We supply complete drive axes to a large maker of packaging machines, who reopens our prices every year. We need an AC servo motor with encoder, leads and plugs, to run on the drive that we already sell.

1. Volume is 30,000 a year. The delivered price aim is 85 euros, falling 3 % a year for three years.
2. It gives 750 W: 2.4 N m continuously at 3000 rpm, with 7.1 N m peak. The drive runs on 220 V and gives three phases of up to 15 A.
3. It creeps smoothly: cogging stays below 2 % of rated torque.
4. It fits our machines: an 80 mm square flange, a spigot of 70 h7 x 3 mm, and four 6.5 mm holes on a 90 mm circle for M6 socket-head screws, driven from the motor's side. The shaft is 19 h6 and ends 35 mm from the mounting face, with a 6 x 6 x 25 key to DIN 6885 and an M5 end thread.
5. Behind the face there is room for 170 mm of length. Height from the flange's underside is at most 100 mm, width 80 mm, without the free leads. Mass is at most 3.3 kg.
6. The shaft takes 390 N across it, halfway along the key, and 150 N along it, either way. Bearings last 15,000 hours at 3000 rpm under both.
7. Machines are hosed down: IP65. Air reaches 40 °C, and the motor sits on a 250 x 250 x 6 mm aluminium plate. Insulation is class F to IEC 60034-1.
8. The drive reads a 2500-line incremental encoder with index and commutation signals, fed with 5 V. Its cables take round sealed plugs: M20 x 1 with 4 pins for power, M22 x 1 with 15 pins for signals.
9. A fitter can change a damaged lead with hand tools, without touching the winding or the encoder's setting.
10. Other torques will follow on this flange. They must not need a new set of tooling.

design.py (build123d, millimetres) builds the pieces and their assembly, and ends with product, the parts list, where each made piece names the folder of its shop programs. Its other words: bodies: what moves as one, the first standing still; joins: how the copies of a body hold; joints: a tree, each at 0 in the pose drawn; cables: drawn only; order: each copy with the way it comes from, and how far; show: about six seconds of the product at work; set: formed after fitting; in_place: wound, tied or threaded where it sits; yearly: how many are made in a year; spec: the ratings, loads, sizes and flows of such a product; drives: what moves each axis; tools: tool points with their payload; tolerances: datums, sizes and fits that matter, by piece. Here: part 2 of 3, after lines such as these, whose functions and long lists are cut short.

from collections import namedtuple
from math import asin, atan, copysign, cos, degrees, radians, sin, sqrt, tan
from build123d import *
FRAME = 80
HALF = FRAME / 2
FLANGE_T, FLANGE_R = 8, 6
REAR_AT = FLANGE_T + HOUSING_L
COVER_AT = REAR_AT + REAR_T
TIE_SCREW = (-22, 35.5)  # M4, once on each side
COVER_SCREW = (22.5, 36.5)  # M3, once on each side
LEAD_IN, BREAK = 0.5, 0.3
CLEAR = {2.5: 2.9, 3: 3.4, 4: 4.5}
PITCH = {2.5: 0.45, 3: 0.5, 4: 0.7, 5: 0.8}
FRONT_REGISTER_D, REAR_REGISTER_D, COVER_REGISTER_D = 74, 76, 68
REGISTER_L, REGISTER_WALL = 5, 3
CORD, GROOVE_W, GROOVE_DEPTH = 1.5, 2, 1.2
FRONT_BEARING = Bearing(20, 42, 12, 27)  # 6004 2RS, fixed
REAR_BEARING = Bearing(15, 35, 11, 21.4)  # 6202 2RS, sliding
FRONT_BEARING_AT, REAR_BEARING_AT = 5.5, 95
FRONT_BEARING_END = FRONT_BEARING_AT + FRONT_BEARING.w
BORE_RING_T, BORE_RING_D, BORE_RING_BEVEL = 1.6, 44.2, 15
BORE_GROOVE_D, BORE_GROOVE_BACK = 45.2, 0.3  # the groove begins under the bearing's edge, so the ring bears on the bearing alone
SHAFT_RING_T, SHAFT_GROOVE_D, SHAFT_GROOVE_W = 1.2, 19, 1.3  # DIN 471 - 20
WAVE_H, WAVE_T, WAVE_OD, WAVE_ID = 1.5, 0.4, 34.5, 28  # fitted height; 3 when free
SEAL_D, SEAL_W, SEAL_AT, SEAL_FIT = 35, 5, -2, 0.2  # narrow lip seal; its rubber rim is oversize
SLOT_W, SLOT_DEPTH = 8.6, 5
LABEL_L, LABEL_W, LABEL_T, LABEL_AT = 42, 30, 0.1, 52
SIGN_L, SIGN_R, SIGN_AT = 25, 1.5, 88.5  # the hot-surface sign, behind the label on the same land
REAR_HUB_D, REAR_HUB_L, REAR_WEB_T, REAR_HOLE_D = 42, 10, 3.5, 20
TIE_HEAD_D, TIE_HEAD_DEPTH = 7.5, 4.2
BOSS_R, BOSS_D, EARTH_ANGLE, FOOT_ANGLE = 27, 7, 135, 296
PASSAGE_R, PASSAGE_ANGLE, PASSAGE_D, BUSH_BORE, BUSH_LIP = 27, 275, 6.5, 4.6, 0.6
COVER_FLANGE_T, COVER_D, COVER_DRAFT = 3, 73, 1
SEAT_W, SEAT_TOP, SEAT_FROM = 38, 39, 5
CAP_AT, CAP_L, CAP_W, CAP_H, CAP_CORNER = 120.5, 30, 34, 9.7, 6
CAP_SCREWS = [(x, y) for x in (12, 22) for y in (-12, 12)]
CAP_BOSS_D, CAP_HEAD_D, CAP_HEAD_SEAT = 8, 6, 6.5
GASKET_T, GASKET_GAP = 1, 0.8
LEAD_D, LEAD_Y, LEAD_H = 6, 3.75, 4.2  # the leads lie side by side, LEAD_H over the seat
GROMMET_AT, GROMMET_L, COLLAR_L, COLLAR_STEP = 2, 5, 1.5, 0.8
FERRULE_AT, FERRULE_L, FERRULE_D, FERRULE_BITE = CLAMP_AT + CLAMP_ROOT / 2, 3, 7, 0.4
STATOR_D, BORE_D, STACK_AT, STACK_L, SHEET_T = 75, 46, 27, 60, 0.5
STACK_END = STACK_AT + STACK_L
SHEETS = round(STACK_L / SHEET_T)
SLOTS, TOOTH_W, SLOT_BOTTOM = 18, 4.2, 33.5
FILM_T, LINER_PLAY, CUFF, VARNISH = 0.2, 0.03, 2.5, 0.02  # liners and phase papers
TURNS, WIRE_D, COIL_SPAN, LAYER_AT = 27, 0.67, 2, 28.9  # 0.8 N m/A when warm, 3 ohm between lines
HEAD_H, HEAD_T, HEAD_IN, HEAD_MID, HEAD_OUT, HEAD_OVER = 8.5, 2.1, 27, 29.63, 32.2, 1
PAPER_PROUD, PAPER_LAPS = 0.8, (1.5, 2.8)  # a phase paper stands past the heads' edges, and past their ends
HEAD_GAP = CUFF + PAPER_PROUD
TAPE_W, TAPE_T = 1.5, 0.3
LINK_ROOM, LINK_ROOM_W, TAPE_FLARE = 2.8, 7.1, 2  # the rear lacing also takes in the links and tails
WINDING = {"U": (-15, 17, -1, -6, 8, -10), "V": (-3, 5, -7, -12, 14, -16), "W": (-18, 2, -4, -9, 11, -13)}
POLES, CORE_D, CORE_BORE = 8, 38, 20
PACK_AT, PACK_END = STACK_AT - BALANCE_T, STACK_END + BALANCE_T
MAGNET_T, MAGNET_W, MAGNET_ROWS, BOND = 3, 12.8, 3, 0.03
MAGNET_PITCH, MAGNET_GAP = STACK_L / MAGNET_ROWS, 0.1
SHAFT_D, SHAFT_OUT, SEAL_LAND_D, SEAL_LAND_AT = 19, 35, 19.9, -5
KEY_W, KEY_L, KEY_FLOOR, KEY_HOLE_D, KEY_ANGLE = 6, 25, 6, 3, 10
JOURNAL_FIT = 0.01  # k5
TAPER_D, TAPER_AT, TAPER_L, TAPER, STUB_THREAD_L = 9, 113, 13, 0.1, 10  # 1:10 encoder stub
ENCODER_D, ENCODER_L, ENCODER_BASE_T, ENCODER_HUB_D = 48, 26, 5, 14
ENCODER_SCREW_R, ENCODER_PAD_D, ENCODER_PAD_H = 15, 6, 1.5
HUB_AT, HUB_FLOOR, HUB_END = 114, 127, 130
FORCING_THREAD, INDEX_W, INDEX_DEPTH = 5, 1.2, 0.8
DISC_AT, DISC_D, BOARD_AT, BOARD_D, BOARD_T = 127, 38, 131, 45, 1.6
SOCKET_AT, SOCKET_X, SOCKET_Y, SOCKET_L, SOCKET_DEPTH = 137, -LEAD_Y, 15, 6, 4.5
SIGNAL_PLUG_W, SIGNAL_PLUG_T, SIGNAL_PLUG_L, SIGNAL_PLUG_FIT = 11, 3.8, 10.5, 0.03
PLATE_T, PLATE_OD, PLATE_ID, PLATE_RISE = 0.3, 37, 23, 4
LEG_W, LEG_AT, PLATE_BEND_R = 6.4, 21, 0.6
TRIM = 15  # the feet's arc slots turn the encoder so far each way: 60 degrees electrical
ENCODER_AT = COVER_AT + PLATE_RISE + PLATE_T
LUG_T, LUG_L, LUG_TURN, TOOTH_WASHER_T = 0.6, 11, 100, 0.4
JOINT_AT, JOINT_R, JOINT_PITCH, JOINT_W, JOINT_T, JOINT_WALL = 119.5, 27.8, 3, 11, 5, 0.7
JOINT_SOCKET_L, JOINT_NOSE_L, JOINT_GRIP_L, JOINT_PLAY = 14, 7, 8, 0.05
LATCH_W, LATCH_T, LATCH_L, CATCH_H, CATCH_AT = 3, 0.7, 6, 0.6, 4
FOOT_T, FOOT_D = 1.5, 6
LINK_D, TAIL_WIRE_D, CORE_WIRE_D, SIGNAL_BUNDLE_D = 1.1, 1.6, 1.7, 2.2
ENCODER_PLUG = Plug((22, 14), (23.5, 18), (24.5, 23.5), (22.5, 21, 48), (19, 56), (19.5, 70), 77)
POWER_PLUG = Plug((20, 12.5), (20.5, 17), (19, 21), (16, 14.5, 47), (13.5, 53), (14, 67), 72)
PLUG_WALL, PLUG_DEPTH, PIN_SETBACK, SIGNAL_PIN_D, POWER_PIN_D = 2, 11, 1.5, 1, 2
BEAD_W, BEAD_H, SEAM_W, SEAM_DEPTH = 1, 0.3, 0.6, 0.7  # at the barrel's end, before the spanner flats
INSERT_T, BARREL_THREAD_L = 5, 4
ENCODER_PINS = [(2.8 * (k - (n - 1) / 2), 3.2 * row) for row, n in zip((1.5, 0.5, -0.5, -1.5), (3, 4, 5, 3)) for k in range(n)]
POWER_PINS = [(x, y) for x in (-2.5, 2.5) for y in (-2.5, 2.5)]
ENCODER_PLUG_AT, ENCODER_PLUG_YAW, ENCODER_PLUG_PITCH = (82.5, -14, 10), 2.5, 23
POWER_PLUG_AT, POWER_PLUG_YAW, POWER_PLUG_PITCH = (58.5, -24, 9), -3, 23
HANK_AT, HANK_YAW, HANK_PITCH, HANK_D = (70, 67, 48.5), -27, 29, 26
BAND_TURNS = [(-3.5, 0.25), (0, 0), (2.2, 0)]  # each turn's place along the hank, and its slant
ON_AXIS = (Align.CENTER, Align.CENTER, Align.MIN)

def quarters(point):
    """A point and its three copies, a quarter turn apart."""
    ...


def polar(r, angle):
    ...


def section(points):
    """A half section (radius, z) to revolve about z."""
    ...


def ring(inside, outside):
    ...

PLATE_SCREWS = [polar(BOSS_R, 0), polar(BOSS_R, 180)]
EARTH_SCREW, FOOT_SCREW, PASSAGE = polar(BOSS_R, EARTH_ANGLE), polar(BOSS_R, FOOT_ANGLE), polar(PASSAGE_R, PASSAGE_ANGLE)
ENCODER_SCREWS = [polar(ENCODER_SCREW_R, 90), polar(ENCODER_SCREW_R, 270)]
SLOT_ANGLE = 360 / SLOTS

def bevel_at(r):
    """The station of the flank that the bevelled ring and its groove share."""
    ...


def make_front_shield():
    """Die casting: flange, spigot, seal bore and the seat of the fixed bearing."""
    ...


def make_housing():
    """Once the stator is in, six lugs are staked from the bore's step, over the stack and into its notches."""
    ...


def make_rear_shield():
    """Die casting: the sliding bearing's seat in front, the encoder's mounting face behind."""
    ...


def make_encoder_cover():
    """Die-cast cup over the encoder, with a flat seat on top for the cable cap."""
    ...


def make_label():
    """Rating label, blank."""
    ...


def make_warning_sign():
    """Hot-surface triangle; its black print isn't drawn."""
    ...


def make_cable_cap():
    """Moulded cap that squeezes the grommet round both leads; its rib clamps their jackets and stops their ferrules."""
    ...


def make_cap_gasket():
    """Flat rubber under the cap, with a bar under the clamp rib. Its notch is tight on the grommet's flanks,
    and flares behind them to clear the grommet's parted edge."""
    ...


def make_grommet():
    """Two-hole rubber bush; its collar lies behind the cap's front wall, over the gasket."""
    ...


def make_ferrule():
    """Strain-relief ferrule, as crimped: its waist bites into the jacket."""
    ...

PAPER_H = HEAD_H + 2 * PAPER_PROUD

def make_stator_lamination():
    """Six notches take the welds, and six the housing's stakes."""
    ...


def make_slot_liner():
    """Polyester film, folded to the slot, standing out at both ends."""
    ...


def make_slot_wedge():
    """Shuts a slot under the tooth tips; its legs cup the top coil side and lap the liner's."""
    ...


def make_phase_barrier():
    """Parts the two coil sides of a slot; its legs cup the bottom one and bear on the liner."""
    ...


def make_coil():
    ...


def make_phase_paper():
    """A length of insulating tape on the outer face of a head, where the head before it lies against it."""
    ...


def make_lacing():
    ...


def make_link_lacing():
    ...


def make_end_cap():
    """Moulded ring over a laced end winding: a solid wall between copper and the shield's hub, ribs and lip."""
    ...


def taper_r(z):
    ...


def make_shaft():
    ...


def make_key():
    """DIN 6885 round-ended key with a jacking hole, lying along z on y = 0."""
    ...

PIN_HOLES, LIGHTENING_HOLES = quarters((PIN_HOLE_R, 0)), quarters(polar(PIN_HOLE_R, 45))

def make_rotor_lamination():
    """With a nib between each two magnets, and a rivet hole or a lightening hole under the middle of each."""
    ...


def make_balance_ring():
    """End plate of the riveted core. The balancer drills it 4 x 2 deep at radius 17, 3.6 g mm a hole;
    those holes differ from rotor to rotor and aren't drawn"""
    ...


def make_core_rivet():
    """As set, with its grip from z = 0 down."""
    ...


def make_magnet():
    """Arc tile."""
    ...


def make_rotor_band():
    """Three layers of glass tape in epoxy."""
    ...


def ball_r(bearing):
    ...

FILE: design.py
def inner_ring(bearing):
    with BuildPart() as race:
        extrude(ring(bearing.bore, bearing.land), bearing.w)
        with Locations((0, 0, bearing.w / 2)):
            Torus((bearing.bore + bearing.d) / 4, ball_r(bearing) + 0.03, mode=Mode.SUBTRACT)
    return race.part


def outer_ring(bearing):
    """The outer ring, with the balls and their seals as one band set back from its faces"""
    r, land, w = bearing.d / 2, bearing.land / 2 + 0.05, bearing.w
    rim = r - (bearing.land - bearing.bore) * 0.4
    with BuildPart() as race:
        revolve(section([(land, 0.5), (rim, 0.5), (rim, 0), (r - 0.3, 0), (r, 0.3), (r, w - 0.3), (r - 0.3, w),
                         (rim, w), (rim, w - 0.5), (land, w - 0.5)]), Axis.Z)
        with Locations((0, 0, w / 2)):
            Torus((bearing.bore + bearing.d) / 4, ball_r(bearing))
    return race.part


def make_front_inner_ring():
    return inner_ring(FRONT_BEARING)


def make_front_outer_ring():
    return outer_ring(FRONT_BEARING)


def make_rear_inner_ring():
    return inner_ring(REAR_BEARING)


def make_rear_outer_ring():
    return outer_ring(REAR_BEARING)


def circlip(groove_d, width, thickness, way):
    """A tapered retaining ring with two eyes; way is 1 on a shaft, -1 in a bore."""
    eye_r = groove_d / 2 + way * 2
    eyes = [polar(eye_r, 90 + side * degrees(asin(3 / eye_r))) for side in (-1, 1)]
    with BuildPart() as clip:
        with BuildSketch():
            circles = [(groove_d / 2, 0), (groove_d / 2 + way * width * 0.75, -way * width * 0.25)][::-way]
            for (r, y), mode in zip(circles, (Mode.ADD, Mode.SUBTRACT)):
                with Locations((0, y)):
                    Circle(r, mode=mode)
            Rectangle(5, groove_d, align=(Align.CENTER, Align.MIN), mode=Mode.SUBTRACT)
            with Locations(*eyes):
                Circle(1.9)
                Circle(1, mode=Mode.SUBTRACT)
        extrude(amount=thickness)
    return clip.part


def make_bore_circlip():
    seat, edge = FRONT_BEARING.d / 2, BORE_GROOVE_D / 2
    with BuildPart() as clip:
        add(circlip(BORE_RING_D, 4.1, BORE_RING_T, -1))
        revolve(section([(seat, BORE_RING_T), (edge, bevel_at(edge) - FRONT_BEARING_END), (edge, BORE_RING_T)]), Axis.Z, mode=Mode.SUBTRACT)
    return clip.part


def make_shaft_circlip():
    return circlip(SHAFT_GROOVE_D, 2.6, SHAFT_RING_T, 1)


def make_wave_washer():
    """Three waves, drawn at its fitted height."""
    rise = (WAVE_H - WAVE_T) / 2
    rims = [Edge.make_spline([Vector(*polar(d / 2, a), rise * (1 - cos(radians(3 * a)))) for a in range(0, 360, 10)], periodic=True)
            for d in (WAVE_ID, WAVE_OD)]
    with BuildPart() as washer:
        add(Solid.extrude(Face.make_surface_from_curves(*rims), (0, 0, WAVE_T)))
    return washer.part


def make_shaft_seal():
    """Radial lip seal, its open side outward."""
    r, lip = (SEAL_D + SEAL_FIT) / 2, SEAL_LAND_D / 2 - 0.2
    with BuildPart() as seal:
        revolve(section([(r, 0), (r, SEAL_W - 0.5), (r - 0.5, SEAL_W), (lip + 1, SEAL_W), (lip + 0.8, 3), (lip, 1.5),
                         (lip + 0.8, 0.3), (lip + 2.9, 0.3), (lip + 2.9, SEAL_W - 1.5), (r - 1.8, SEAL_W - 1.5), (r - 1.8, 0)]), Axis.Z)
    return seal.part


def make_seal_spring():
    with BuildPart() as spring:
        Torus(SEAL_LAND_D / 2 + 3.2, 0.5)
    return spring.part


def o_ring(bore):
    """Lying on the floor of its groove."""
    with BuildPart() as torus:
        Torus(bore / 2 - GROOVE_DEPTH + CORD / 2, CORD / 2)
    return torus.part


def make_front_o_ring():
    return o_ring(FRONT_REGISTER_D)


def make_rear_o_ring():
    return o_ring(REAR_REGISTER_D)


def make_cover_o_ring():
    return o_ring(COVER_REGISTER_D)


# ================================================================ Encoder

def foot_arcs(width, further):
    """An arc on the screws' circle at each foot; in the flat blank the feet lie further out."""
    with BuildSketch() as arcs:
        with BuildLine(mode=Mode.PRIVATE) as path:
            CenterArc((further, 0), BOSS_R, -TRIM, 2 * TRIM)
        with PolarLocations(0, 2):
            SlotArc(path.edge(), width)
    return arcs.sketch


def spring_plate_plan(further=0):
    with BuildSketch() as plan:
        Circle(PLATE_OD / 2)
        Rectangle(2 * (BOSS_R + further), LEG_W)
        add(foot_arcs(LEG_W, further))
        fillet([v for v in plan.vertices() if abs(abs(v.Y) - LEG_W / 2) < 0.01], 1)
    return plan.sketch


def make_spring_plate():
    """Stainless ring on two bent legs: stiff against turning, soft along the shaft. Its slotted feet set the commutation angle."""
    top, t, end = PLATE_RISE + PLATE_T, PLATE_T, BOSS_R + LEG_W
    with BuildPart() as plate:
        with BuildSketch(Plane.XZ) as side:
            half = [(LEG_AT, PLATE_RISE), (LEG_AT, 0), (end, 0), (end, t), (LEG_AT + t, t), (LEG_AT + t, top)]
            Polygon(*half, *[(-x, z) for x, z in reversed(half)], align=None)
            for corners, r in (([half[0], half[4]], PLATE_BEND_R), ([half[1], half[5]], PLATE_BEND_R + t)):
                fillet([v for v in side.vertices() if (round(abs(v.X), 3), round(v.Y, 3)) in corners], r)
        extrude(amount=PLATE_OD, both=True)
        with BuildSketch():
            add(spring_plate_plan())
            Circle(PLATE_ID / 2, mode=Mode.SUBTRACT)
            add(foot_arcs(CLEAR[3], 0), mode=Mode.SUBTRACT)
            with Locations(*ENCODER_SCREWS):
                Circle(CLEAR[2.5] / 2, mode=Mode.SUBTRACT)
        extrude(amount=top, mode=Mode.INTERSECT)
    return plate.part


def make_encoder_body():
    """Base with the bearings' boss, the light source and the board's posts. Two pads leave the spring plate free to flex."""
    board = BOARD_AT - ENCODER_AT
    with BuildPart() as body:
        with Locations((0, 0, ENCODER_PAD_H)):
            Cylinder(ENCODER_D / 2, ENCODER_BASE_T - ENCODER_PAD_H, align=ON_AXIS)
        with Locations(*ENCODER_SCREWS):
            Cylinder(ENCODER_PAD_D / 2, ENCODER_PAD_H, align=ON_AXIS)
        Cylinder(ENCODER_HUB_D / 2 + 4, DISC_AT - ENCODER_AT - 2, align=ON_AXIS)
        with Locations((0, 0, ENCODER_BASE_T)):
            with PolarLocations(DISC_D / 2 + 2, 3, start_angle=30):
                Cylinder(1.5, board - ENCODER_BASE_T, align=ON_AXIS)
            with Locations((ENCODER_SCREW_R + 1, 0)):
                Box(6, 7, DISC_AT - ENCODER_AT - ENCODER_BASE_T - 1, align=ON_AXIS)
        Hole(ENCODER_HUB_D / 2 + 0.03)
        with Locations(*ENCODER_SCREWS):
            Cylinder(2.5 / 2, ENCODER_BASE_T, align=ON_AXIS, mode=Mode.SUBTRACT)
    return body.part


def make_encoder_hub():
    """Hollow taper hub with the glass disc. The M4 centre screw passes through an M5 thread, in which a forcing screw
    frees the taper. The driver slot in its end lies along the disc's Z mark."""
    r, bore = ENCODER_HUB_D / 2, taper_r(HUB_AT) - JOURNAL_FIT
    floor, end, disc = HUB_FLOOR - HUB_AT, HUB_END - HUB_AT, DISC_AT - HUB_AT
    with BuildPart() as hub:
        revolve(section([(bore, 0), (r, 0), (r, disc - 1.5), (r + 3, disc - 1.5), (r + 3, disc), (DISC_D / 2, disc),
                         (DISC_D / 2, disc + 1), (r, disc + 1), (r, end), (FORCING_THREAD / 2, end), (FORCING_THREAD / 2, floor),
                         (bore - TAPER / 2 * floor, floor)]), Axis.Z)
        with Locations((0, 0, end - INDEX_DEPTH)):
            Box(ENCODER_HUB_D, INDEX_W, INDEX_DEPTH, align=ON_AXIS, mode=Mode.SUBTRACT)
    return hub.part


def signal_plug_section(smaller=0):
    """With a rib on one side as its key."""
    with BuildSketch(Plane.XZ) as outline:
        Rectangle(SIGNAL_PLUG_W - smaller, SIGNAL_PLUG_T - smaller)
        with Locations((SIGNAL_PLUG_W / 4, -SIGNAL_PLUG_T / 2)):
            Rectangle(1.5 - smaller, 1.2 - smaller)
    return outline.sketch


def make_signal_plug():
    """The housing on the encoder lead's cores; its nose is at y = 0."""
    with BuildPart() as plug:
        extrude(signal_plug_section(), SIGNAL_PLUG_L, dir=(0, 1, 0))
        chamfer(plug.faces().sort_by(Axis.Y)[0].edges(), BREAK)
        with Locations((0, SIGNAL_PLUG_L, 0)):
            Box(SIGNAL_PLUG_W - 1.5, SIGNAL_PLUG_L, SIGNAL_BUNDLE_D + 0.2, mode=Mode.SUBTRACT)
    return plug.part


def make_encoder_board():
    """Photodiode array under it; comparators, two line drivers and the 15-way socket on top."""
    with BuildPart() as board:
        extrude(ring(10, BOARD_D), BOARD_T)
        with Locations((ENCODER_SCREW_R + 1, 0, -2)):
            Box(6, 8, 2, align=ON_AXIS)
        with Locations((0, 0, BOARD_T)):
            with Locations((-13, -2), (13, -2)):
                Box(4, 10, 1.6, align=ON_AXIS)
            with Locations((0, -14)):
                Box(9, 4, 1.6, align=ON_AXIS)
            with Locations((SOCKET_X, SOCKET_Y)):
                Box(SIGNAL_PLUG_W + 2, SOCKET_L, SOCKET_AT - BOARD_AT - BOARD_T + SIGNAL_PLUG_T / 2 + 0.8, align=ON_AXIS)
        mouth = Pos(SOCKET_X, SOCKET_Y + SOCKET_L / 2, SOCKET_AT - BOARD_AT) * signal_plug_section(SIGNAL_PLUG_FIT)
        extrude(mouth, SOCKET_DEPTH, dir=(0, -1, 0), mode=Mode.SUBTRACT)
    return board.part


def make_encoder_cap():
    """With a window for the plug, and a notch beside its centre hole that marks the sensor's side."""
    length = ENCODER_L - ENCODER_BASE_T
    with BuildPart() as cap:
        Cylinder(ENCODER_D / 2, length, align=ON_AXIS)
        fillet(cap.edges().group_by(Axis.Z)[-1], 1)
        Cylinder(ENCODER_D / 2 - 1.2, length - 1.2, align=ON_AXIS, mode=Mode.SUBTRACT)
        Hole(5)
        with Locations((5, 0, length)):
            Box(4, INDEX_W, 1, mode=Mode.SUBTRACT)
        with Locations((SOCKET_X, ENCODER_D / 2, SOCKET_AT - ENCODER_AT - ENCODER_BASE_T)):
            Box(SIGNAL_PLUG_W + 1, ENCODER_D / 2, SIGNAL_PLUG_T + 1.6, mode=Mode.SUBTRACT)
    return cap.part


def make_earth_lug():
    """Ring terminal; its barrel points along +x."""
    with BuildPart() as lug:
        with BuildSketch():
            Circle(2.9)
            Rectangle(LUG_L, 3, align=(Align.MIN, Align.CENTER))
            Circle(1.6, mode=Mode.SUBTRACT)
        extrude(amount=LUG_T)
        with BuildSketch(Plane.YZ.offset(LUG_L)):
            with Locations((0, 1.6)):
                Circle(1.6)
                Circle(1, mode=Mode.SUBTRACT)
        extrude(amount=-4.5)
    return lug.part


def make_wire_bush():
    """Rubber grommet in the rear shield's wire passage."""
    bore, r, lip = BUSH_BORE / 2, PASSAGE_D / 2, PASSAGE_D / 2 + BUSH_LIP
    with BuildPart() as bush:
        revolve(section([(bore, -1), (r, -1), (lip, 0), (r, 0), (r, REAR_WEB_T), (lip, REAR_WEB_T), (lip, REAR_WEB_T + 1),
                         (bore, REAR_WEB_T + 1)]), Axis.Z)
    return bush.part


def joint_nose(play):
    """Two chamfered corners key it."""
    with BuildSketch() as nose:
        Rectangle(JOINT_T - 2 * JOINT_WALL - 2 * play, JOINT_W - 2 * JOINT_WALL - 2 * play)
        chamfer(nose.vertices().group_by(Axis.X)[0], 0.8)
    return nose.sketch


def make_stator_socket():
    """The tails enter at z = 0, over its screw foot; its catch looks along +x."""
    catch, face, stand = JOINT_SOCKET_L - CATCH_AT, JOINT_T / 2, JOINT_AT - COVER_AT
    eye = Pos(X=-JOINT_R) * Pos(*polar(BOSS_R, FOOT_ANGLE - PASSAGE_ANGLE))
    leg = Pos(Y=(JOINT_W - FOOT_T) / 2)
    with BuildPart() as socket:
        Box(JOINT_T, JOINT_W, JOINT_SOCKET_L, align=ON_AXIS)
        with Locations(leg * Pos(Z=-stand)):
            Box(JOINT_T, FOOT_T, stand, align=ON_AXIS)
        with BuildSketch(Plane.XY.offset(-stand)):
            with Locations(leg):
                Rectangle(JOINT_T, FOOT_T)
            with Locations(eye):
                Circle(FOOT_D / 2)
            make_hull()
            with Locations(eye):
                Circle(CLEAR[3] / 2, mode=Mode.SUBTRACT)
        extrude(amount=FOOT_T)
        with BuildSketch(Plane.XZ):
            Polygon((face, catch), (face + CATCH_H, catch), (face + CATCH_H, catch + 0.5), (face, catch + 2.5), align=None)
        extrude(amount=LATCH_W / 2, both=True)
        with BuildSketch(Plane.XY.offset(JOINT_SOCKET_L)):
            add(joint_nose(0))
        extrude(amount=-JOINT_NOSE_L, mode=Mode.SUBTRACT)
        with GridLocations(0, JOINT_PITCH, 1, 3):
            Hole(CORE_WIRE_D / 2 + 0.1)
    return socket.part


def make_lead_plug():
    """On the power lead's cores; its shoulder is at z = 0, and its latch reaches down over the socket's catch."""
    face, arm, hook = JOINT_T / 2, JOINT_T / 2 + CATCH_H + JOINT_PLAY, -CATCH_AT - JOINT_PLAY
    with BuildPart() as plug:
        Box(JOINT_T, JOINT_W, JOINT_GRIP_L, align=ON_AXIS)
        extrude(joint_nose(JOINT_PLAY), JOINT_NOSE_L - JOINT_PLAY, dir=(0, 0, -1))
        chamfer(plug.faces().sort_by(Axis.Z)[0].edges(), BREAK)
        with BuildSketch(Plane.XZ):
            Polygon((face, LATCH_L), (face, LATCH_L - 2), (arm, LATCH_L - 2), (arm, hook), (face + JOINT_PLAY, hook),
                    (face + JOINT_PLAY, hook - 0.5), (arm + LATCH_T, hook - 2), (arm + LATCH_T, LATCH_L), align=None)
        extrude(amount=LATCH_W / 2, both=True)
        with GridLocations(0, JOINT_PITCH, 1, 3):
            Hole(CORE_WIRE_D / 2 + 0.1)
    return plug.part


def make_toothed_washer():
    with BuildPart() as washer:
        with BuildSketch():
            add(ring(3.2, 6))
            with PolarLocations(3, 6):
                Rectangle(1.4, 1, mode=Mode.SUBTRACT)
        extrude(amount=TOOTH_WASHER_T)
    return washer.part


# ================================================================ Screws

def cap_screw(d, length):
    """ISO 4762."""
    head, key = {3: (5.5, 2.5), 4: (7, 3)}[d]
    with BuildPart() as screw:
        revolve(section([(0, -length), (d * 0.38, -length), (d / 2, d * 0.12 - length), (d / 2, 0), (head / 2, 0),
                         (head / 2, d * 0.9), (head / 2 * 0.9, d), (0, d)]), Axis.Z)
        with BuildSketch(Plane.XY.offset(d)):
            RegularPolygon(key / 2, 6, major_radius=False)
        extrude(amount=-0.55 * d, mode=Mode.SUBTRACT)
    return screw.part


def pan_screw(d, length):
    """ISO 7045."""
    head, high = {2.5: (5, 2.1), 3: (5.6, 2.4)}[d]
    with BuildPart() as screw:
        revolve(section([(0, -length), (d * 0.38, -length), (d / 2, d * 0.12 - length), (d / 2, 0), (head / 2, 0),
                         (head / 2, high * 0.45), (head * 0.29, high), (0, high)]), Axis.Z)
        with Locations((0, 0, high * 0.4)):
            Box(d, 0.6, high, align=ON_AXIS, mode=Mode.SUBTRACT)
            Box(0.6, d, high, align=ON_AXIS, mode=Mode.SUBTRACT)
    return screw.part


def make_tie_screw():
    return cap_screw(4, 16)


def make_centre_screw():
    return cap_screw(4, 12)


def make_cover_screw():
    return cap_screw(3, 8)


def make_cap_screw():
    return cap_screw(3, 12)


def make_plate_screw():
    return pan_screw(3, 6)


def make_encoder_screw():
    return pan_screw(2.5, 4)


# ================================================================ Plugs: the mouth at z = 0

def barrel_thread_d(plug):
    return plug.barrel[0] - 3


def gland_thread_d(plug):
    return plug.nut[0] - 4


def plug_shell(plug, pins, pin_d):
    """The threaded shell with its insert and polarising keys."""
    (r, thread_end), (collar, collar_end), (band, end) = [(d / 2, z) for d, z in (plug.thread, plug.collar, plug.ring)]
    mouth, root, waist, socket = r - PLUG_WALL, r - 0.55, plug.barrel[0] / 2 - 0.7, barrel_thread_d(plug) / 2
    crests = [p for z in range(int(thread_end)) for p in ((root, z), (r, z + 0.42), (r, z + 0.58))]
    with BuildPart() as shell:
        revolve(section([
            (0, PLUG_DEPTH), (mouth, PLUG_DEPTH), (mouth, 0), *crests, (root, int(thread_end)), (root, thread_end),
            (collar, thread_end), (collar, collar_end - 0.4), (band - 1, collar_end - 0.4), (band - 1, collar_end),
            (band, collar_end), (band, end - 1.5), (waist, end - 1.5), (waist, end), (socket, end),
            (socket, PLUG_DEPTH + INSERT_T), (0, PLUG_DEPTH + INSERT_T)]), Axis.Z)
        with Locations(*pins):
            Cylinder(pin_d / 2, PLUG_DEPTH + INSERT_T, align=ON_AXIS, mode=Mode.SUBTRACT)
        with PolarLocations(mouth, 2, start_angle=-105, angular_range=60, endpoint=True):
            Box(1.6, 1.6, PLUG_DEPTH, align=ON_AXIS)
    return shell.part


def plug_barrel(plug):
    """The back shell, with a bead and a seam at its end, spanner flats and the gland's neck."""
    start, neck, r, end = plug.ring[1], barrel_thread_d(plug) / 2, plug.barrel[1] / 2, plug.barrel[2]
    seam = end - SEAM_W
    with BuildPart() as barrel:
        revolve(section([(0, start - BARREL_THREAD_L), (neck, start - BARREL_THREAD_L), (neck, start), (plug.barrel[0] / 2, start),
                         (r, seam - BEAD_W), (r + BEAD_H, seam - BEAD_W), (r + BEAD_H, seam), (r - SEAM_DEPTH, seam),
                         (r - SEAM_DEPTH, end), (0, end)]), Axis.Z)
        with BuildSketch(Plane.XY.offset(end)):
            RegularPolygon(plug.flats[0] / 2, 6, major_radius=False)
            Circle(plug.flats[0] * 0.56, mode=Mode.INTERSECT)
        extrude(amount=plug.flats[1] - end)
        with Locations((0, 0, plug.flats[1])):
            Cylinder(gland_thread_d(plug) / 2, plug.nut[1] - plug.flats[1] - 0.5, align=ON_AXIS)
        Cylinder(LEAD_D / 2, plug.length, align=ON_AXIS, mode=Mode.SUBTRACT)
        Cylinder(neck - 1.5, end - PLUG_WALL, align=ON_AXIS, mode=Mode.SUBTRACT)
    return barrel.part


def plug_nut(plug, ribs):
    """The domed gland nut, its corners chamfered at both ends; every other flat may be ribbed for grip."""
    start, r = plug.flats[1] + 1.5, plug.nut[0] / 2
    with BuildPart() as nut:
        with Locations((0, 0, plug.nut[1])):
            Cylinder(r - 0.1, plug.length - plug.nut[1], align=ON_AXIS)
        fillet(nut.edges().group_by(Axis.Z)[-1], min(plug.length - plug.nut[1], r - LEAD_D / 2) - 1)
        with BuildSketch(Plane.XY.offset(start)):
            RegularPolygon(r, 6, major_radius=False)
            Circle(r * 1.13, mode=Mode.INTERSECT)
            if ribs:
                with PolarLocations(r, 3, start_angle=30):
                    with GridLocations(0, 0.9, 1, ribs):
                        Rectangle(0.6, 0.4, mode=Mode.SUBTRACT)
        extrude(amount=plug.nut[1] - start)
        for z, way in ((start, 1), (plug.nut[1], -1)):
            revolve(section([(r + 0.1, z), (r + 2, z), (r + 2, z + way * 1.5)]), Axis.Z, mode=Mode.SUBTRACT)
        Cylinder(gland_thread_d(plug) / 2, plug.nut[1], align=ON_AXIS, mode=Mode.SUBTRACT)
        Cylinder(LEAD_D / 2, plug.length, align=ON_AXIS, mode=Mode.SUBTRACT)
    return nut.part


def pin(d):
    with BuildPart() as contact:
        Cylinder(d / 2, PLUG_DEPTH - PIN_SETBACK + INSERT_T + 3, align=ON_AXIS)
        fillet(contact.edges().group_by(Axis.Z)[0], d * 0.4)
    return contact.part


def make_encoder_plug():
    return plug_shell(ENCODER_PLUG, ENCODER_PINS, SIGNAL_PIN_D)


def make_encoder_plug_barrel():
    return plug_barrel(ENCODER_PLUG)


def make_encoder_plug_nut():
    return plug_nut(ENCODER_PLUG, 11)


def make_signal_pin():
    return pin(SIGNAL_PIN_D)


def make_power_plug():
    return plug_shell(POWER_PLUG, POWER_PINS, POWER_PIN_D)


def make_power_plug_barrel():
    return plug_barrel(POWER_PLUG)


def make_power_plug_nut():
    return plug_nut(POWER_PLUG, 0)


def make_power_pin():
    return pin(POWER_PIN_D)


# ================================================================ Places

def station(z, x=0, y=0):
    """A place in the motor's own frame: z along the shaft, y up."""
    return Location(Plane(origin=(0, 0, HALF), x_dir=(-1, 0, 0), z_dir=(0, 1, 0))) * Pos(x, y, z)


def on_rotor(z):
    return station(z) * Rot(Z=KEY_ANGLE)


def aimed(at, yaw, pitch):
    """z points along the motor, swung sideways by yaw and up by pitch."""
    return Pos(*at) * Rot(Z=90 + yaw) * Rot(Y=90 - pitch) * Rot(Z=90)


FLIP = Rot(Y=180)
SEAT = Pos(0, CAP_AT, HALF + SEAT_TOP) * Rot(Z=90)
FRONT, REAR, ABOVE, BELOW = (0, -1, 0), (0, 1, 0), (0, 0, 1), (0, 0, -1)
ENCODER_PLUG_PLACE = aimed(ENCODER_PLUG_AT, ENCODER_PLUG_YAW, ENCODER_PLUG_PITCH)
POWER_PLUG_PLACE = aimed(POWER_PLUG_AT, POWER_PLUG_YAW, POWER_PLUG_PITCH)
LUG_PLACE = station(COVER_AT + TOOTH_WASHER_T, *EARTH_SCREW) * Rot(Z=EARTH_ANGLE - LUG_TURN)
SLOT_PLACES = [Rot(Z=k * SLOT_ANGLE) for k in range(SLOTS)]
POLE_PLACES = [Rot(Z=k * 360 / POLES) for k in range(POLES)]
MAGNET_STATIONS = [STACK_AT + row * MAGNET_PITCH + MAGNET_GAP / 2 for row in range(MAGNET_ROWS)]
FRONT_PAPER_AT, REAR_PAPER_AT = STACK_AT - CUFF - PAPER_H, STACK_END + CUFF
JOINT_PLACE = station(JOINT_AT) * Rot(Z=PASSAGE_ANGLE) * Pos(X=JOINT_R)
SIGNAL_PLUG_Y = SOCKET_Y + SOCKET_L / 2 - SOCKET_DEPTH

if __name__ == "__main__":
    stator_sheet, rotor_sheet, magnet = make_stator_lamination(), make_rotor_lamination(), make_magnet()
    liner, barrier, wedge = make_slot_liner(), make_phase_barrier(), make_slot_wedge()
    coil, paper, end_cap = make_coil(), make_phase_paper(), make_end_cap()
    balance_ring, rivet, ferrule = make_balance_ring(), make_core_rivet(), make_ferrule()
    tie_screw, cover_screw, cap_screw_m3 = make_tie_screw(), make_cover_screw(), make_cap_screw()
    plate_screw, encoder_screw = make_plate_screw(), make_encoder_screw()
    signal_pin, power_pin = make_signal_pin(), make_power_pin()
    assembly = Compound(children=[
        station(FLANGE_T) * make_housing(),  # Housing-1
        station(0) * make_front_shield(),  # Front shield-1
        station(REAR_AT) * make_rear_shield(),  # Rear shield-1
        station(COVER_AT) * make_encoder_cover(),  # Encoder cover-1
        SEAT * make_cap_gasket(),  # Cap gasket-1

        SEAT * Pos(X=GROMMET_AT) * make_grommet(),  # Grommet-1
        SEAT * Pos(Z=GASKET_GAP) * make_cable_cap(),  # Cable cap-1
        *[station(CAP_AT + FERRULE_AT, x, SEAT_TOP + LEAD_H) * ferrule for x in (LEAD_Y, -LEAD_Y)],  # Ferrule
        Pos(0, LABEL_AT, FRAME) * Rot(Z=90) * make_label(),  # Label-1
        Pos(0, SIGN_AT, FRAME) * Rot(Z=90) * make_warning_sign(),  # Warning sign-1
        *[station(STACK_AT + k * SHEET_T) * stator_sheet for k in range(SHEETS)],  # Stator lamination
        *[station(STACK_AT - CUFF) * slot * liner for slot in SLOT_PLACES],  # Slot liner
        *[station(STACK_AT) * slot * coil for slot in SLOT_PLACES],  # Coil
        *[station(STACK_AT - CUFF) * slot * barrier for slot in SLOT_PLACES],  # Phase barrier
        *[station(STACK_AT - CUFF) * slot * wedge for slot in SLOT_PLACES],  # Slot wedge
        *[station(z) * slot * paper for z in (FRONT_PAPER_AT, REAR_PAPER_AT) for slot in SLOT_PLACES],  # Phase paper
        station(FRONT_PAPER_AT) * make_lacing(),  # Lacing-1
        station(REAR_PAPER_AT) * make_link_lacing(),  # Link lacing-1
        station(FRONT_PAPER_AT - TAPE_T - VARNISH) * FLIP * end_cap,  # End cap-1
        station(REAR_PAPER_AT + PAPER_H + LINK_ROOM + TAPE_T + VARNISH) * end_cap,  # End cap-2
        on_rotor(0) * make_shaft(),  # Shaft-1
        on_rotor(-SHAFT_OUT) * Pos(Y=KEY_FLOOR) * make_key(),  # Key-1
        *[on_rotor(STACK_AT + k * SHEET_T) * rotor_sheet for k in range(SHEETS)],  # Rotor lamination
        *[on_rotor(z) * balance_ring for z in (PACK_AT, STACK_END)],  # Balance ring
        *[on_rotor(PACK_END) * Pos(*at) * rivet for at in PIN_HOLES],  # Core rivet
        *[on_rotor(z) * pole * magnet for z in MAGNET_STATIONS for pole in POLE_PLACES],  # Magnet
        on_rotor(STACK_AT) * make_rotor_band(),  # Rotor band-1
        station(FRONT_BEARING_AT) * make_front_outer_ring(),  # Front bearing outer-1
        station(FRONT_BEARING_AT) * make_front_inner_ring(),  # Front bearing inner-1
        station(REAR_BEARING_AT) * make_rear_outer_ring(),  # Rear bearing outer-1
        station(REAR_BEARING_AT) * make_rear_inner_ring(),  # Rear bearing inner-1
        station(FRONT_BEARING_END) * make_bore_circlip(),  # Bore circlip-1
        station(FRONT_BEARING_AT - SHAFT_RING_T) * make_shaft_circlip(),  # Shaft circlip-1
        station(REAR_BEARING_AT + REAR_BEARING.w) * make_wave_washer(),  # Wave washer-1
        station(SEAL_AT) * make_shaft_seal(),  # Shaft seal-1
        station(SEAL_AT + 1.2) * make_seal_spring(),  # Seal spring-1
        station(FLANGE_T + REGISTER_L / 2) * make_front_o_ring(),  # Front O-ring-1
        station(REAR_AT - REGISTER_L / 2) * make_rear_o_ring(),  # Rear O-ring-1
        station(COVER_AT + REGISTER_L / 2) * make_cover_o_ring(),  # Cover O-ring-1
        station(COVER_AT - REAR_WEB_T, *PASSAGE) * make_wire_bush(),  # Wire bush-1
        JOINT_PLACE * make_stator_socket(),  # Stator socket-1
        station(COVER_AT + FOOT_T, *FOOT_SCREW) * plate_screw,  # Socket screw-1
        JOINT_PLACE * Pos(Z=JOINT_SOCKET_L) * make_lead_plug(),  # Lead plug-1
        station(COVER_AT) * make_spring_plate(),  # Spring plate-1
        station(ENCODER_AT) * make_encoder_body(),  # Encoder body-1
        station(HUB_AT) * make_encoder_hub(),  # Encoder hub-1
        station(BOARD_AT) * make_encoder_board(),  # Encoder board-1
        station(ENCODER_AT + ENCODER_BASE_T) * make_encoder_cap(),  # Encoder cap-1
        station(SOCKET_AT, SOCKET_X, SIGNAL_PLUG_Y) * make_signal_plug(),  # Signal plug-1
        station(HUB_END) * make_centre_screw(),  # Centre screw-1
        *[station(ENCODER_AT - PLATE_T, *at) * FLIP * encoder_screw for at in ENCODER_SCREWS],  # Encoder screw
        *[station(COVER_AT + PLATE_T, *at) * plate_screw for at in PLATE_SCREWS],  # Plate screw
        station(COVER_AT, *EARTH_SCREW) * make_toothed_washer(),  # Toothed washer-1
        LUG_PLACE * make_earth_lug(),  # Earth lug-1
        LUG_PLACE * Pos(Z=LUG_T) * plate_screw,  # Earth screw-1
        *[station(SLOT_DEPTH, *at) * FLIP * tie_screw for at in quarters(TIE_SCREW)],  # Front screw
        *[station(COVER_AT - TIE_HEAD_DEPTH, *at) * tie_screw for at in quarters(TIE_SCREW)],  # Rear screw
        *[station(COVER_AT + COVER_FLANGE_T, *at) * cover_screw for at in quarters(COVER_SCREW)],  # Cover screw
        *[SEAT * Pos(x, y, GASKET_GAP + CAP_HEAD_SEAT) * cap_screw_m3 for x, y in CAP_SCREWS],  # Cap screw
        ENCODER_PLUG_PLACE * make_encoder_plug(),  # Encoder plug-1
        ENCODER_PLUG_PLACE * Rot(Z=30) * make_encoder_plug_barrel(),  # Encoder plug barrel-1
        ENCODER_PLUG_PLACE * make_encoder_plug_nut(),  # Encoder plug nut-1
        *[ENCODER_PLUG_PLACE * Pos(x, y, PIN_SETBACK) * signal_pin for x, y in ENCODER_PINS],  # Signal pin
        POWER_PLUG_PLACE * make_power_plug(),  # Power plug-1
        POWER_PLUG_PLACE * Rot(Z=30) * make_power_plug_barrel(),  # Power plug barrel-1
        POWER_PLUG_PLACE * make_power_plug_nut(),  # Power plug nut-1
        *[POWER_PLUG_PLACE * Pos(x, y, PIN_SETBACK) * power_pin for x, y in POWER_PINS],  # Power pin
    ])


# ================================================================ Leads

POWER_LEAD = [  # from the cap, twice round the hank, to the plug
    (3, 108, 86), (18, 105, 90), (48, 109, 96), (62, 105, 97), (74, 94, 89), (76, 86, 77), (67, 75, 59),
    (55, 63, 47), (48, 47, 40), (44, 27, 33), (45, 19, 20), (48, 22, 10), (53, 34, 5), (56, 45, 9),
    (58, 62, 32), (63, 77, 52), (68, 103, 62), (77, 123, 74), (88, 128, 83), (100, 122, 88), (108, 106, 87),
    (107, 92, 81), (93, 80, 71), (74, 69, 59), (65, 57, 49), (59, 50, 37), (52, 38, 29), (56, 27, 21),
    (63, 26, 13), (69, 34, 8), (71, 46, 10), (66, 58, 21), (65, 73, 41), (68, 92, 52), (74, 114, 60),
    (85, 120, 68), (98, 116, 73), (104, 106, 73), (102, 93, 69), (87, 81, 58), (73, 66, 52), (68, 56, 46),
]
ENCODER_LEAD = [
    (12, 109, 84), (30, 106, 83), (48, 111, 83), (62, 113, 88), (74, 106, 88), (78, 98, 82), (73, 89, 67),
    (70, 78, 54), (63, 63, 47), (56, 50, 43), (51, 39, 35), (44, 34, 23), (47, 32, 14), (56, 34, 11),
    (64, 40, 15), (66, 53, 27), (68, 65, 41), (73, 83, 46), (78, 106, 53), (90, 128, 65), (102, 131, 73),
    (114, 125, 78), (119, 111, 77), (114, 94, 75), (99, 81, 67), (80, 66, 53), (69, 56, 41), (56, 40, 21),
    (52, 27, 16), (57, 18, 12), (67, 17, 9), (75, 25, 7), (76, 38, 11), (74, 53, 23), (75, 68, 39),
    (79, 85, 49), (87, 110, 57), (97, 123, 64), (107, 123, 68), (117, 113, 70), (117, 98, 69), (109, 82, 66),
    (94, 76, 57), (82, 70, 48),
]


def at(z, x=0, y=0):
    return tuple(station(z, x, y).position)


def radial(angle):
    x, y = polar(1, angle)
    return (-x, 0, y)


def way(place, z):
    return tuple((place * Pos(Z=z)).position)


def cable(d, finish, points, start, end, held=1):
    """A cable through these points, which is held along start at so many of the first, and along end at the last."""
    spots = [Vector(p) for p in points]
    between = [(b - a).normalized() + (c - b).normalized() for a, b, c in zip(spots, spots[1:], spots[2:])]
    ways = held * [Vector(start)] + between[held - 1:len(spots) - held - 1] + held * [Vector(end)]
    return {"d": d, "finish": finish, "through": [["frame", list(p), list(w.normalized())] for p, w in zip(spots, ways)]}


def lead(y, points, place, plug, stock):
    """A jacketed lead from behind its ferrule to the solder cups of its plug; the cores inside it aren't drawn"""
    inside = [at(z, y, SEAT_TOP + LEAD_H) for z in (JACKET_END, CAP_AT)]
    gland = [way(place, plug.length), way(place, PLUG_DEPTH + INSERT_T + 3)]
    jacket = cable(LEAD_D, "black plastic", [*inside, *points, *gland], FRONT, Vector(gland[1]) - Vector(gland[0]), held=2)
    return {**jacket, "stock": stock}


def wire(d, finish, spots):
    """A wire inside the motor, from places and headings in the motor's own frame."""
    return {"d": d, "finish": finish,
            "through": [["frame", at(z, x, y), list(Vector(-dx, dz, dy).normalized())] for (x, y, z), (dx, dy, dz) in spots]}


def around(r, angle, z, turning, outward=0, rising=0):
    """A place on a circle about the shaft, and a heading: along the circle (1 or -1), outward and rearward."""
    (tx, ty), (rx, ry) = polar(turning, angle + 90), polar(outward, angle)
    return (*polar(r, angle), z), (tx + rx, ty + ry, rising)


def at_passage(r, across, z, heading=(0, 0, 1)):
    """A place on the line of the wire passage, and a heading (outward, across, rearward)."""
    return tuple(Vector(r, across, z).rotate(Axis.Z, PASSAGE_ANGLE)), tuple(Vector(heading).rotate(Axis.Z, PASSAGE_ANGLE))


def coil_ends(n):
    """Where the current enters and leaves a coil of WINDING, on its rear head: (radius, angle) each."""
    angle = (abs(n) - 1) * SLOT_ANGLE
    ends = [(HEAD_IN, angle), (HEAD_OUT, angle + COIL_SPAN * SLOT_ANGLE)]
    return ends if n > 0 else ends[::-1]


def link(start, end, tracks, end_at):
    """Winding wire in a glass sleeve, from a coil's end the short way round, moving from one track's radius to the other's."""
    (r0, first), (r1, last) = start, end
    sweep = (last - first + 180) % 360 - 180
    turning = copysign(1, sweep)
    ramp = turning * min(LINK_RAMP, abs(sweep) / 2)
    run = sweep - 2 * ramp
    steps = int(abs(run) // 25) + 1
    spiral = (tracks[1] - tracks[0]) / (radians(abs(run)) * r0) if run else 0
    level = [around(tracks[0] + (tracks[1] - tracks[0]) * k / steps, first + ramp + run * k / steps, LINK_AT, turning, spiral)
             for k in range(steps + 1 if run else 1)]
    return wire(LINK_D, "white fabric", [around(r0, first, HEAD_END, turning, 0, 0.5), *level,
                                         around(r1, last, end_at, turning, 0, -0.5 * (end_at == HEAD_END))])


def series_links(coils):
    """The five links between a phase's six coils."""
    pairs = [(coil_ends(a)[1], coil_ends(b)[0]) for a, b in zip(coils, coils[1:])]
    return [link(a, b, CROSSING_TRACKS if a[0] != b[0] else 2 * [EDGE_TRACKS[a[0] == HEAD_OUT]], HEAD_END) for a, b in pairs]


def star_link(coils, track, side):
    """From the end of a phase's last coil to one side of the star point's splice."""
    return link(coil_ends(coils[-1])[1], (STAR_R, STAR_ANGLES[side]), (track, track), LINK_AT)


def tail(k, coils, finish):
    """A class F lead (XLPE 155 C, 0.75 mm2), brazed to a phase's first coil and laced in; through the bush to the socket."""
    r, angle = coil_ends(coils[0])[0]
    angle = PASSAGE_ANGLE + (angle - PASSAGE_ANGLE) % 360
    track, (out, across), pole = TAIL_TRACKS[k], BUSH_WAYS[k], JOINT_WAYS[k]
    level = [around(TAIL_TRACKS[0], angle - TAIL_RAMP, TAIL_AT, -1),
             *[around(track, a, TAIL_AT, -1) for a in range(round(angle) - 50, PASSAGE_ANGLE + 30, -25)]]
    rise = [at_passage(PASSAGE_R + GATHERED[k], across + TAIL_BEND, TAIL_AT, (-0.15 * GATHERED[k], -1, 0)),
            *[at_passage(PASSAGE_R + out, across, z) for z in (TAIL_AT + TAIL_BEND, COVER_AT + 1)],
            *[at_passage(JOINT_R, pole, z) for z in (JOINT_AT + 0.5, CONTACT_AT)]]
    return wire(TAIL_WIRE_D, finish, [around(r, angle, HEAD_END, -1, -0.2, 0.5), *level, *rise])


def down_the_slot(k):
    """One of the power lead's four cores, from the jacket's end to the back of the encoder."""
    (dx, dy), (x, z) = CORES[k], SLOT_WAYS[k]
    top = SEAT_TOP + LEAD_H + dy
    return [((LEAD_Y + dx, top, JACKET_END), (0, 0, 1)), ((x, top - z + JACKET_END, z), (0, -1, 0.15)),
            ((FAN[k], ENCODER_D / 2 - 2, BEHIND_ENCODER), (0, -1, 0.1))]


def core(k, finish):
    """A phase's core ends in the lead plug, under the cover; it never reaches the winding."""
    pole, back = JOINT_WAYS[k], JOINT_AT + JOINT_SOCKET_L + JOINT_GRIP_L
    return wire(CORE_WIRE_D, finish, [
        *down_the_slot(k), at_passage(JOINT_R - CORE_BEND, pole, back + CORE_BEND, (1, 0, 0)),
        *[at_passage(JOINT_R, pole, z, (0, 0, -1)) for z in (back, CONTACT_AT)]])


def earth():
    """The fourth core hangs in a loop behind the encoder, so it is the last to come taut, and ends in the lug."""
    lug = Pos(*EARTH_SCREW, COVER_AT + TOOTH_WASHER_T) * Rot(Z=EARTH_ANGLE - LUG_TURN)
    mouth, seat, bend = [(lug * Pos(LUG_L + x, 0, 1.6 + z)).position for x, z in ((1, 0), (-3, 0), (1 + CORE_BEND, CORE_BEND))]
    x, side, top = FAN[3], FAN[3] - 2 * EARTH_LOOP_R, ENCODER_D / 2 + 1
    return wire(CORE_WIRE_D, "green plastic", [
        *down_the_slot(3), ((x, 0, BEHIND_ENCODER), (0, -1, 0)), ((x - EARTH_LOOP_R, -EARTH_LOOP_R, BEHIND_ENCODER), (-1, 0, 0)),
        ((side, 0, BEHIND_ENCODER), (0, 1, 0)), ((side, top - CORE_BEND, BEHIND_ENCODER), (0, 1, 0)),
        ((side, top, BEHIND_ENCODER - CORE_BEND), (0, 0, -1)), (bend, (0, 0, -1)), (mouth, seat - mouth), (seat, seat - mouth)])


def signal_cores(side):
    """Seven pairs and the shield, as two bundles, to the plug in the encoder's socket"""
    x, top, bend = SOCKET_X + side * SIGNAL_BUNDLE_D / 2, SEAT_TOP + LEAD_H, 3.1 * SIGNAL_BUNDLE_D
    return wire(SIGNAL_BUNDLE_D, "black plastic", [
        ((x, top, JACKET_END), (0, 0, 1)), ((x, top - bend, JACKET_END + bend), (0, -1, 0)),
        *[((x, SIGNAL_PLUG_Y + y, SOCKET_AT), (0, -1, 0)) for y in (SIGNAL_PLUG_L - 2, SIGNAL_PLUG_L / 2)]])


def rubber_band():
    hank = aimed(HANK_AT, HANK_YAW, HANK_PITCH)
    spots = []
    for k in range(3 * 6 + 1):
        x, y = polar(HANK_D / 2, 60 * k)
        along, lean = BAND_TURNS[k // 6 % 3]
        spots.append((hank * Pos(x, y, along + lean * x)).position)
    start = spots[1] - spots[-2]
    return cable(2, "#c2b88a rubber", spots, start, start)


# ---- The ways of the wires inside. Lists go by U, W, V and earth, as the tails lie from the outside in.
PHASES, COLOURS = [WINDING[name] for name in "UWV"], ("red plastic", "yellow plastic", "blue plastic")
HEAD_END = STACK_END + HEAD_GAP + HEAD_H
LINK_AT, TAIL_AT = HEAD_END + PAPER_PROUD + 0.6, HEAD_END + PAPER_PROUD + 1.95  # two layers under the lacing
LINK_RAMP, TAIL_RAMP, TAIL_BEND, CORE_BEND, EARTH_LOOP_R = 12, 18, 5, 5.4, 8
EDGE_TRACKS, CROSSING_TRACKS, TAIL_TRACKS = (26.8, 32.4), (28, 31.2), (31, 29, 27.2)
STAR_R, STAR_ANGLES, STAR_TRACKS, STAR_SIDES = 28, (262, 273), (28.5, 27.6, 27.3), (0, 0, 1)
GATHERED, BUSH_WAYS, JOINT_WAYS = (2.5, 0.8, -0.7), ((1, 0), (-0.5, -0.9), (-0.5, 0.9)), (0, -JOINT_PITCH, JOINT_PITCH)
CONTACT_AT = JOINT_AT + JOINT_SOCKET_L - JOINT_NOSE_L
JACKET_END, BEHIND_ENCODER = CAP_AT + FERRULE_AT + FERRULE_L + 0.5, ENCODER_AT + ENCODER_L + 3
CORES = [polar(1.2, angle) for angle in (45, 135, 315, 225)]
SLOT_WAYS, FAN = ((4.6, 142.7), (2.9, 142.7), (4.7, 141), (2.9, 141)), (3.7, 1.8, 5.6, -0.1)
STAR_POINT = wire(2, "white fabric", [around(STAR_R, angle, LINK_AT + 0.4, 1) for angle in STAR_ANGLES])  # brazed, in a glass sleeve


# ================================================================ Product

def copies(name, count, first=1):
    return [f"{name}-{k}" for k in range(first, first + count)]


def thread(d, start, end):
    return {"male": False, "d": d, "pitch": PITCH[d], "from": list(start), "to": list(end)}


def plug_pieces(name, unit, plug, grams):
    """Shell, barrel and gland nut of a bought plug, with the threads that hold them together."""
    back = {"d": barrel_thread_d(plug), "pitch": 1, "from": [0, 0, plug.ring[1]], "to": [0, 0, plug.ring[1] - BARREL_THREAD_L]}
    gland = {"d": gland_thread_d(plug), "pitch": 1, "from": [0, 0, plug.flats[1] + 1.5], "to": [0, 0, plug.nut[1] - 0.5]}
    threads = [[{"male": False, **back}], [{"male": True, **back}, {"male": True, **gland}], [{"male": False, **gland}]]
    return {name + part: bought(unit, "PA6", "black plastic", g, threads=t)
            for part, g, t in zip(("", " barrel", " nut"), grams, threads)}


def bought(name, material, finish, grams, **more):
    return {"bought": name, "material": material, "finish": finish, "grams": grams, **more}


def limits(r, z, size):
    """The limits of the round face that has this radius at z."""
    return {"at": [r, 0, z], "size": size}


def h_band(r, nominal, width):
    """An h band of this width under the nominal diameter, counted from the size as drawn."""
    return [round(nominal - width - 2 * r, 3), round(nominal - 2 * r, 3)]


def put(names, way_in, travel):
    return {"put": [names] if isinstance(names, str) else names, "from": list(way_in), "travel": travel}


STATOR_SHEETS, ROTOR_SHEETS = copies("Stator lamination", SHEETS), copies("Rotor lamination", SHEETS)
MAGNETS, COILS = copies("Magnet", POLES * MAGNET_ROWS), copies("Coil", SLOTS)
LINERS, BARRIERS, WEDGES = copies("Slot liner", SLOTS), copies("Phase barrier", SLOTS), copies("Slot wedge", SLOTS)
PAPERS, RIVETS = copies("Phase paper", 2 * SLOTS), copies("Core rivet", len(PIN_HOLES))
ENCODER_PLUG_PARTS = ["Encoder plug-1", "Encoder plug barrel-1", "Encoder plug nut-1", *copies("Signal pin", len(ENCODER_PINS))]
POWER_PLUG_PARTS = ["Power plug-1", "Power plug barrel-1", "Power plug nut-1", *copies("Power pin", len(POWER_PINS))]
ENCODER = (f"optical incremental encoder 48 mm, 2500 lines, ABZ and UVW line drivers, {POLES} poles, 5 V 120 mA, 115 C, "
           "9 mm taper hub with M5 forcing thread")
ENCODER_CONNECTOR = "waterproof cable plug M22 x 1, 15 pins, IP68"
POWER_CONNECTOR = "waterproof cable plug M20 x 1, 4 pins, 250 V 15 A, IP68"
SEAL = "radial shaft seal 20x35x5 FKM"
BEARING_FILL = "2RS, FKM seals, high-temperature polyurea grease"
CORE_STEEL = "electrical steel M400-50A"
CORE_STOCK = f"{CORE_STEEL} strip, {SHEET_T} mm, fully annealed, C5 insulating film on both sides"
POWER_LEAD_STOCK = "motor cable 4 x 0.75 mm2, cores and jacket of cross-linked polyolefin, 125 C"
ENCODER_LEAD_STOCK = "shielded cable, 7 twisted pairs, cores and jacket of cross-linked polyolefin, 125 C"
FILM_STOCK = "polyester laminate F-DMD 6641, class F"
END_CAP_STOCK = "PET-GF30 V0, class F"


product = {
    "name": "AC servo motor 80ST-M02430, 750 W",
    "yearly": 30000,
    "pieces": {
        "Housing": {"folder": "housing", "material": "aluminium 6063-T6", "finish": "black paint", "set": True},
        "Front shield": {"folder": "front_shield", "material": "aluminium A380", "finish": "black paint"},
        "Rear shield": {"folder": "rear_shield", "material": "aluminium A380", "finish": "black paint"},
        "Encoder cover": {"folder": "encoder_cover", "material": "aluminium A380", "finish": "black paint"},
        "Cable cap": {"folder": "cable_cap", "material": "PA6-GF30 V0", "finish": "black plastic"},
        "Cap gasket": {"folder": "cap_gasket", "material": "rubber FKM", "finish": "black rubber"},
        "Grommet": {"folder": "grommet", "material": "rubber FKM", "finish": "black rubber"},
        "Label": {"folder": "label", "material": "PET", "finish": "#e4e2e2 plastic"},
        "Stator lamination": {"folder": "stator_lamination", "material": CORE_STEEL, "stock": CORE_STOCK, "finish": "steel"},
        "Slot liner": {"folder": "slot_liner", "material": "PET", "stock": FILM_STOCK, "finish": "#efe9d8 plastic"},
        "Phase barrier": {"folder": "phase_barrier", "material": "PET", "stock": FILM_STOCK, "finish": "#efe9d8 plastic"},
        "Slot wedge": {"folder": "slot_wedge", "material": "PET", "stock": FILM_STOCK, "finish": "#efe9d8 plastic"},
        "End cap": {"folder": "end_cap", "material": "PBT-GF30 V0", "stock": END_CAP_STOCK, "finish": "#efe9d8 plastic"},
        "Shaft": {"folder": "shaft", "material": "steel C45", "finish": "steel"},
        "Rotor lamination": {"folder": "rotor_lamination", "material": CORE_STEEL, "stock": CORE_STOCK, "finish": "steel"},
        "Balance ring": {"folder": "balance_ring", "material": "brass C260", "finish": "brass"},
        # Half-hard strip
        "Spring plate": {"folder": "spring_plate", "material": "stainless steel 304", "finish": "stainless steel"},
        "Coil": bought(f"enamelled copper winding wire {WIRE_D} mm, class F, {TURNS} turns", "copper", "copper", 16),
        "Lacing": bought("polyester lacing tape 1.5 mm", "fabric", "white fabric", 0.5),
        "Link lacing": bought("polyester lacing tape 1.5 mm", "fabric", "white fabric", 0.6),
        "Phase paper": bought("self-adhesive insulating tape F-DMD 10 x 0.2, class F, off the roll", "PET", "#efe9d8 plastic", 0.05),
        "Magnet": bought("NdFeB arc magnet N40SH, R22 x R19 x 12.8 x 19.9", "NdFeB", "nickel", 5.8),
        "Core rivet": {"bought": "RIVET 3x65"},
        "Rotor band": bought("glass fibre banding tape 0.08 mm in epoxy, 3 layers", "glass fibre", "#c9c08a plastic", 4),
        "Key": bought("parallel key DIN 6885 6x6x25", "steel C45", "steel", 6.4),
        "Front bearing outer": bought(f"ball bearing 6004 {BEARING_FILL}", "steel", "steel", 47),
        "Front bearing inner": bought(f"ball bearing 6004 {BEARING_FILL}", "steel", "steel", 22),
        "Rear bearing outer": bought(f"ball bearing 6202 {BEARING_FILL}", "steel", "steel", 31),
        "Rear bearing inner": bought(f"ball bearing 6202 {BEARING_FILL}", "steel", "steel", 14),
        "Bore circlip": bought("bevelled retaining ring for a 42 bore, 1.6 thick, 15 deg (VHO-165)",
                               "spring steel", "blackened steel", 4.9, flexible=True),
        "Shaft circlip": bought("retaining ring DIN 471 20x1.2", "spring steel", "blackened steel", 1.3, flexible=True),
        "Wave washer": bought("wave spring washer 34.5x28x0.4, free height 3", "spring steel", "blackened steel", 1, flexible=True),
        "Shaft seal": bought(SEAL, "rubber FKM", "black rubber", 5),
        "Seal spring": bought(SEAL, "stainless steel 304", "stainless steel", 0.3),
        "Front O-ring": {"bought": "ORING 71.5x1.5", "material": "rubber FKM"},
        "Rear O-ring": {"bought": "ORING 73.5x1.5", "material": "rubber FKM"},
        "Cover O-ring": {"bought": "ORING 65.5x1.5", "material": "rubber FKM"},
        "Encoder body": bought(ENCODER, "aluminium", "aluminium", 38,
                               threads=[thread(2.5, (x, y, 0), (x, y, ENCODER_BASE_T)) for x, y in ENCODER_SCREWS]),
        "Encoder hub": bought(ENCODER, "brass", "brass", 20,
                              threads=[thread(FORCING_THREAD, (0, 0, HUB_END - HUB_AT), (0, 0, HUB_FLOOR - HUB_AT))]),
        "Encoder board": bought(ENCODER, "FR4", "green plastic", 8),
        "Encoder cap": bought(ENCODER, "PBT-GF30", "black plastic", 8),
        "Wire bush": bought("open rubber grommet for a 6.5 mm hole", "silicone", "black rubber", 0.1),
        "Signal plug": bought("crimp plug 1.25 mm, 2 x 8 ways, keyed, 50 V 1 A, 125 C", "PA6", "white plastic", 0.5),
        "Stator socket": bought("wire-to-wire socket 3 mm, 3 poles, keyed, with screw foot, 600 V 12 A, 125 C", "PA6", "white plastic", 1),
        "Lead plug": bought("wire-to-wire plug 3 mm, 3 poles, keyed, latching, 600 V 12 A, 125 C", "PA6", "white plastic", 1),
        "Ferrule": bought("strain-relief crimp ferrule for a 6 mm lead", "brass", "tin", 0.3),
        "Earth lug": bought("ring terminal M3 for 0.75 mm2, earth", "copper", "tin", 0.4),
        "Toothed washer": bought("toothed lock washer DIN 6798 A 3.2", "spring steel", "zinc steel", 0.05),
        "Warning sign": bought("self-adhesive hot-surface sign ISO 7010 W017, 25 mm, polyester, 150 C", "PET", "#f2c200 plastic", 0.04),
        # Every screw goes in with medium thread locker, which isn't listed as a join
        "Front screw": {"bought": "ISO4762 M4x16", "finish": "stainless steel"},
        "Rear screw": {"bought": "ISO4762 M4x16", "finish": "stainless steel"},
        "Cover screw": {"bought": "ISO4762 M3x8", "finish": "stainless steel"},
        "Cap screw": {"bought": "ISO4762 M3x12", "finish": "stainless steel"},
        "Centre screw": {"bought": "ISO4762 M4x12"},
        "Plate screw": {"bought": "ISO7045 M3x6"},
        "Socket screw": {"bought": "ISO7045 M3x6"},
        "Earth screw": {"bought": "ISO7045 M3x6"},
        "Encoder screw": {"bought": "ISO7045 M2.5x4"},
        **plug_pieces("Encoder plug", ENCODER_CONNECTOR, ENCODER_PLUG, (5, 6, 3)),
        "Signal pin": bought(ENCODER_CONNECTOR, "brass", "nickel", 0.1),
        **plug_pieces("Power plug", POWER_CONNECTOR, POWER_PLUG, (3.5, 3, 1.5)),
        "Power pin": bought(POWER_CONNECTOR, "brass", "nickel", 0.4),
    },
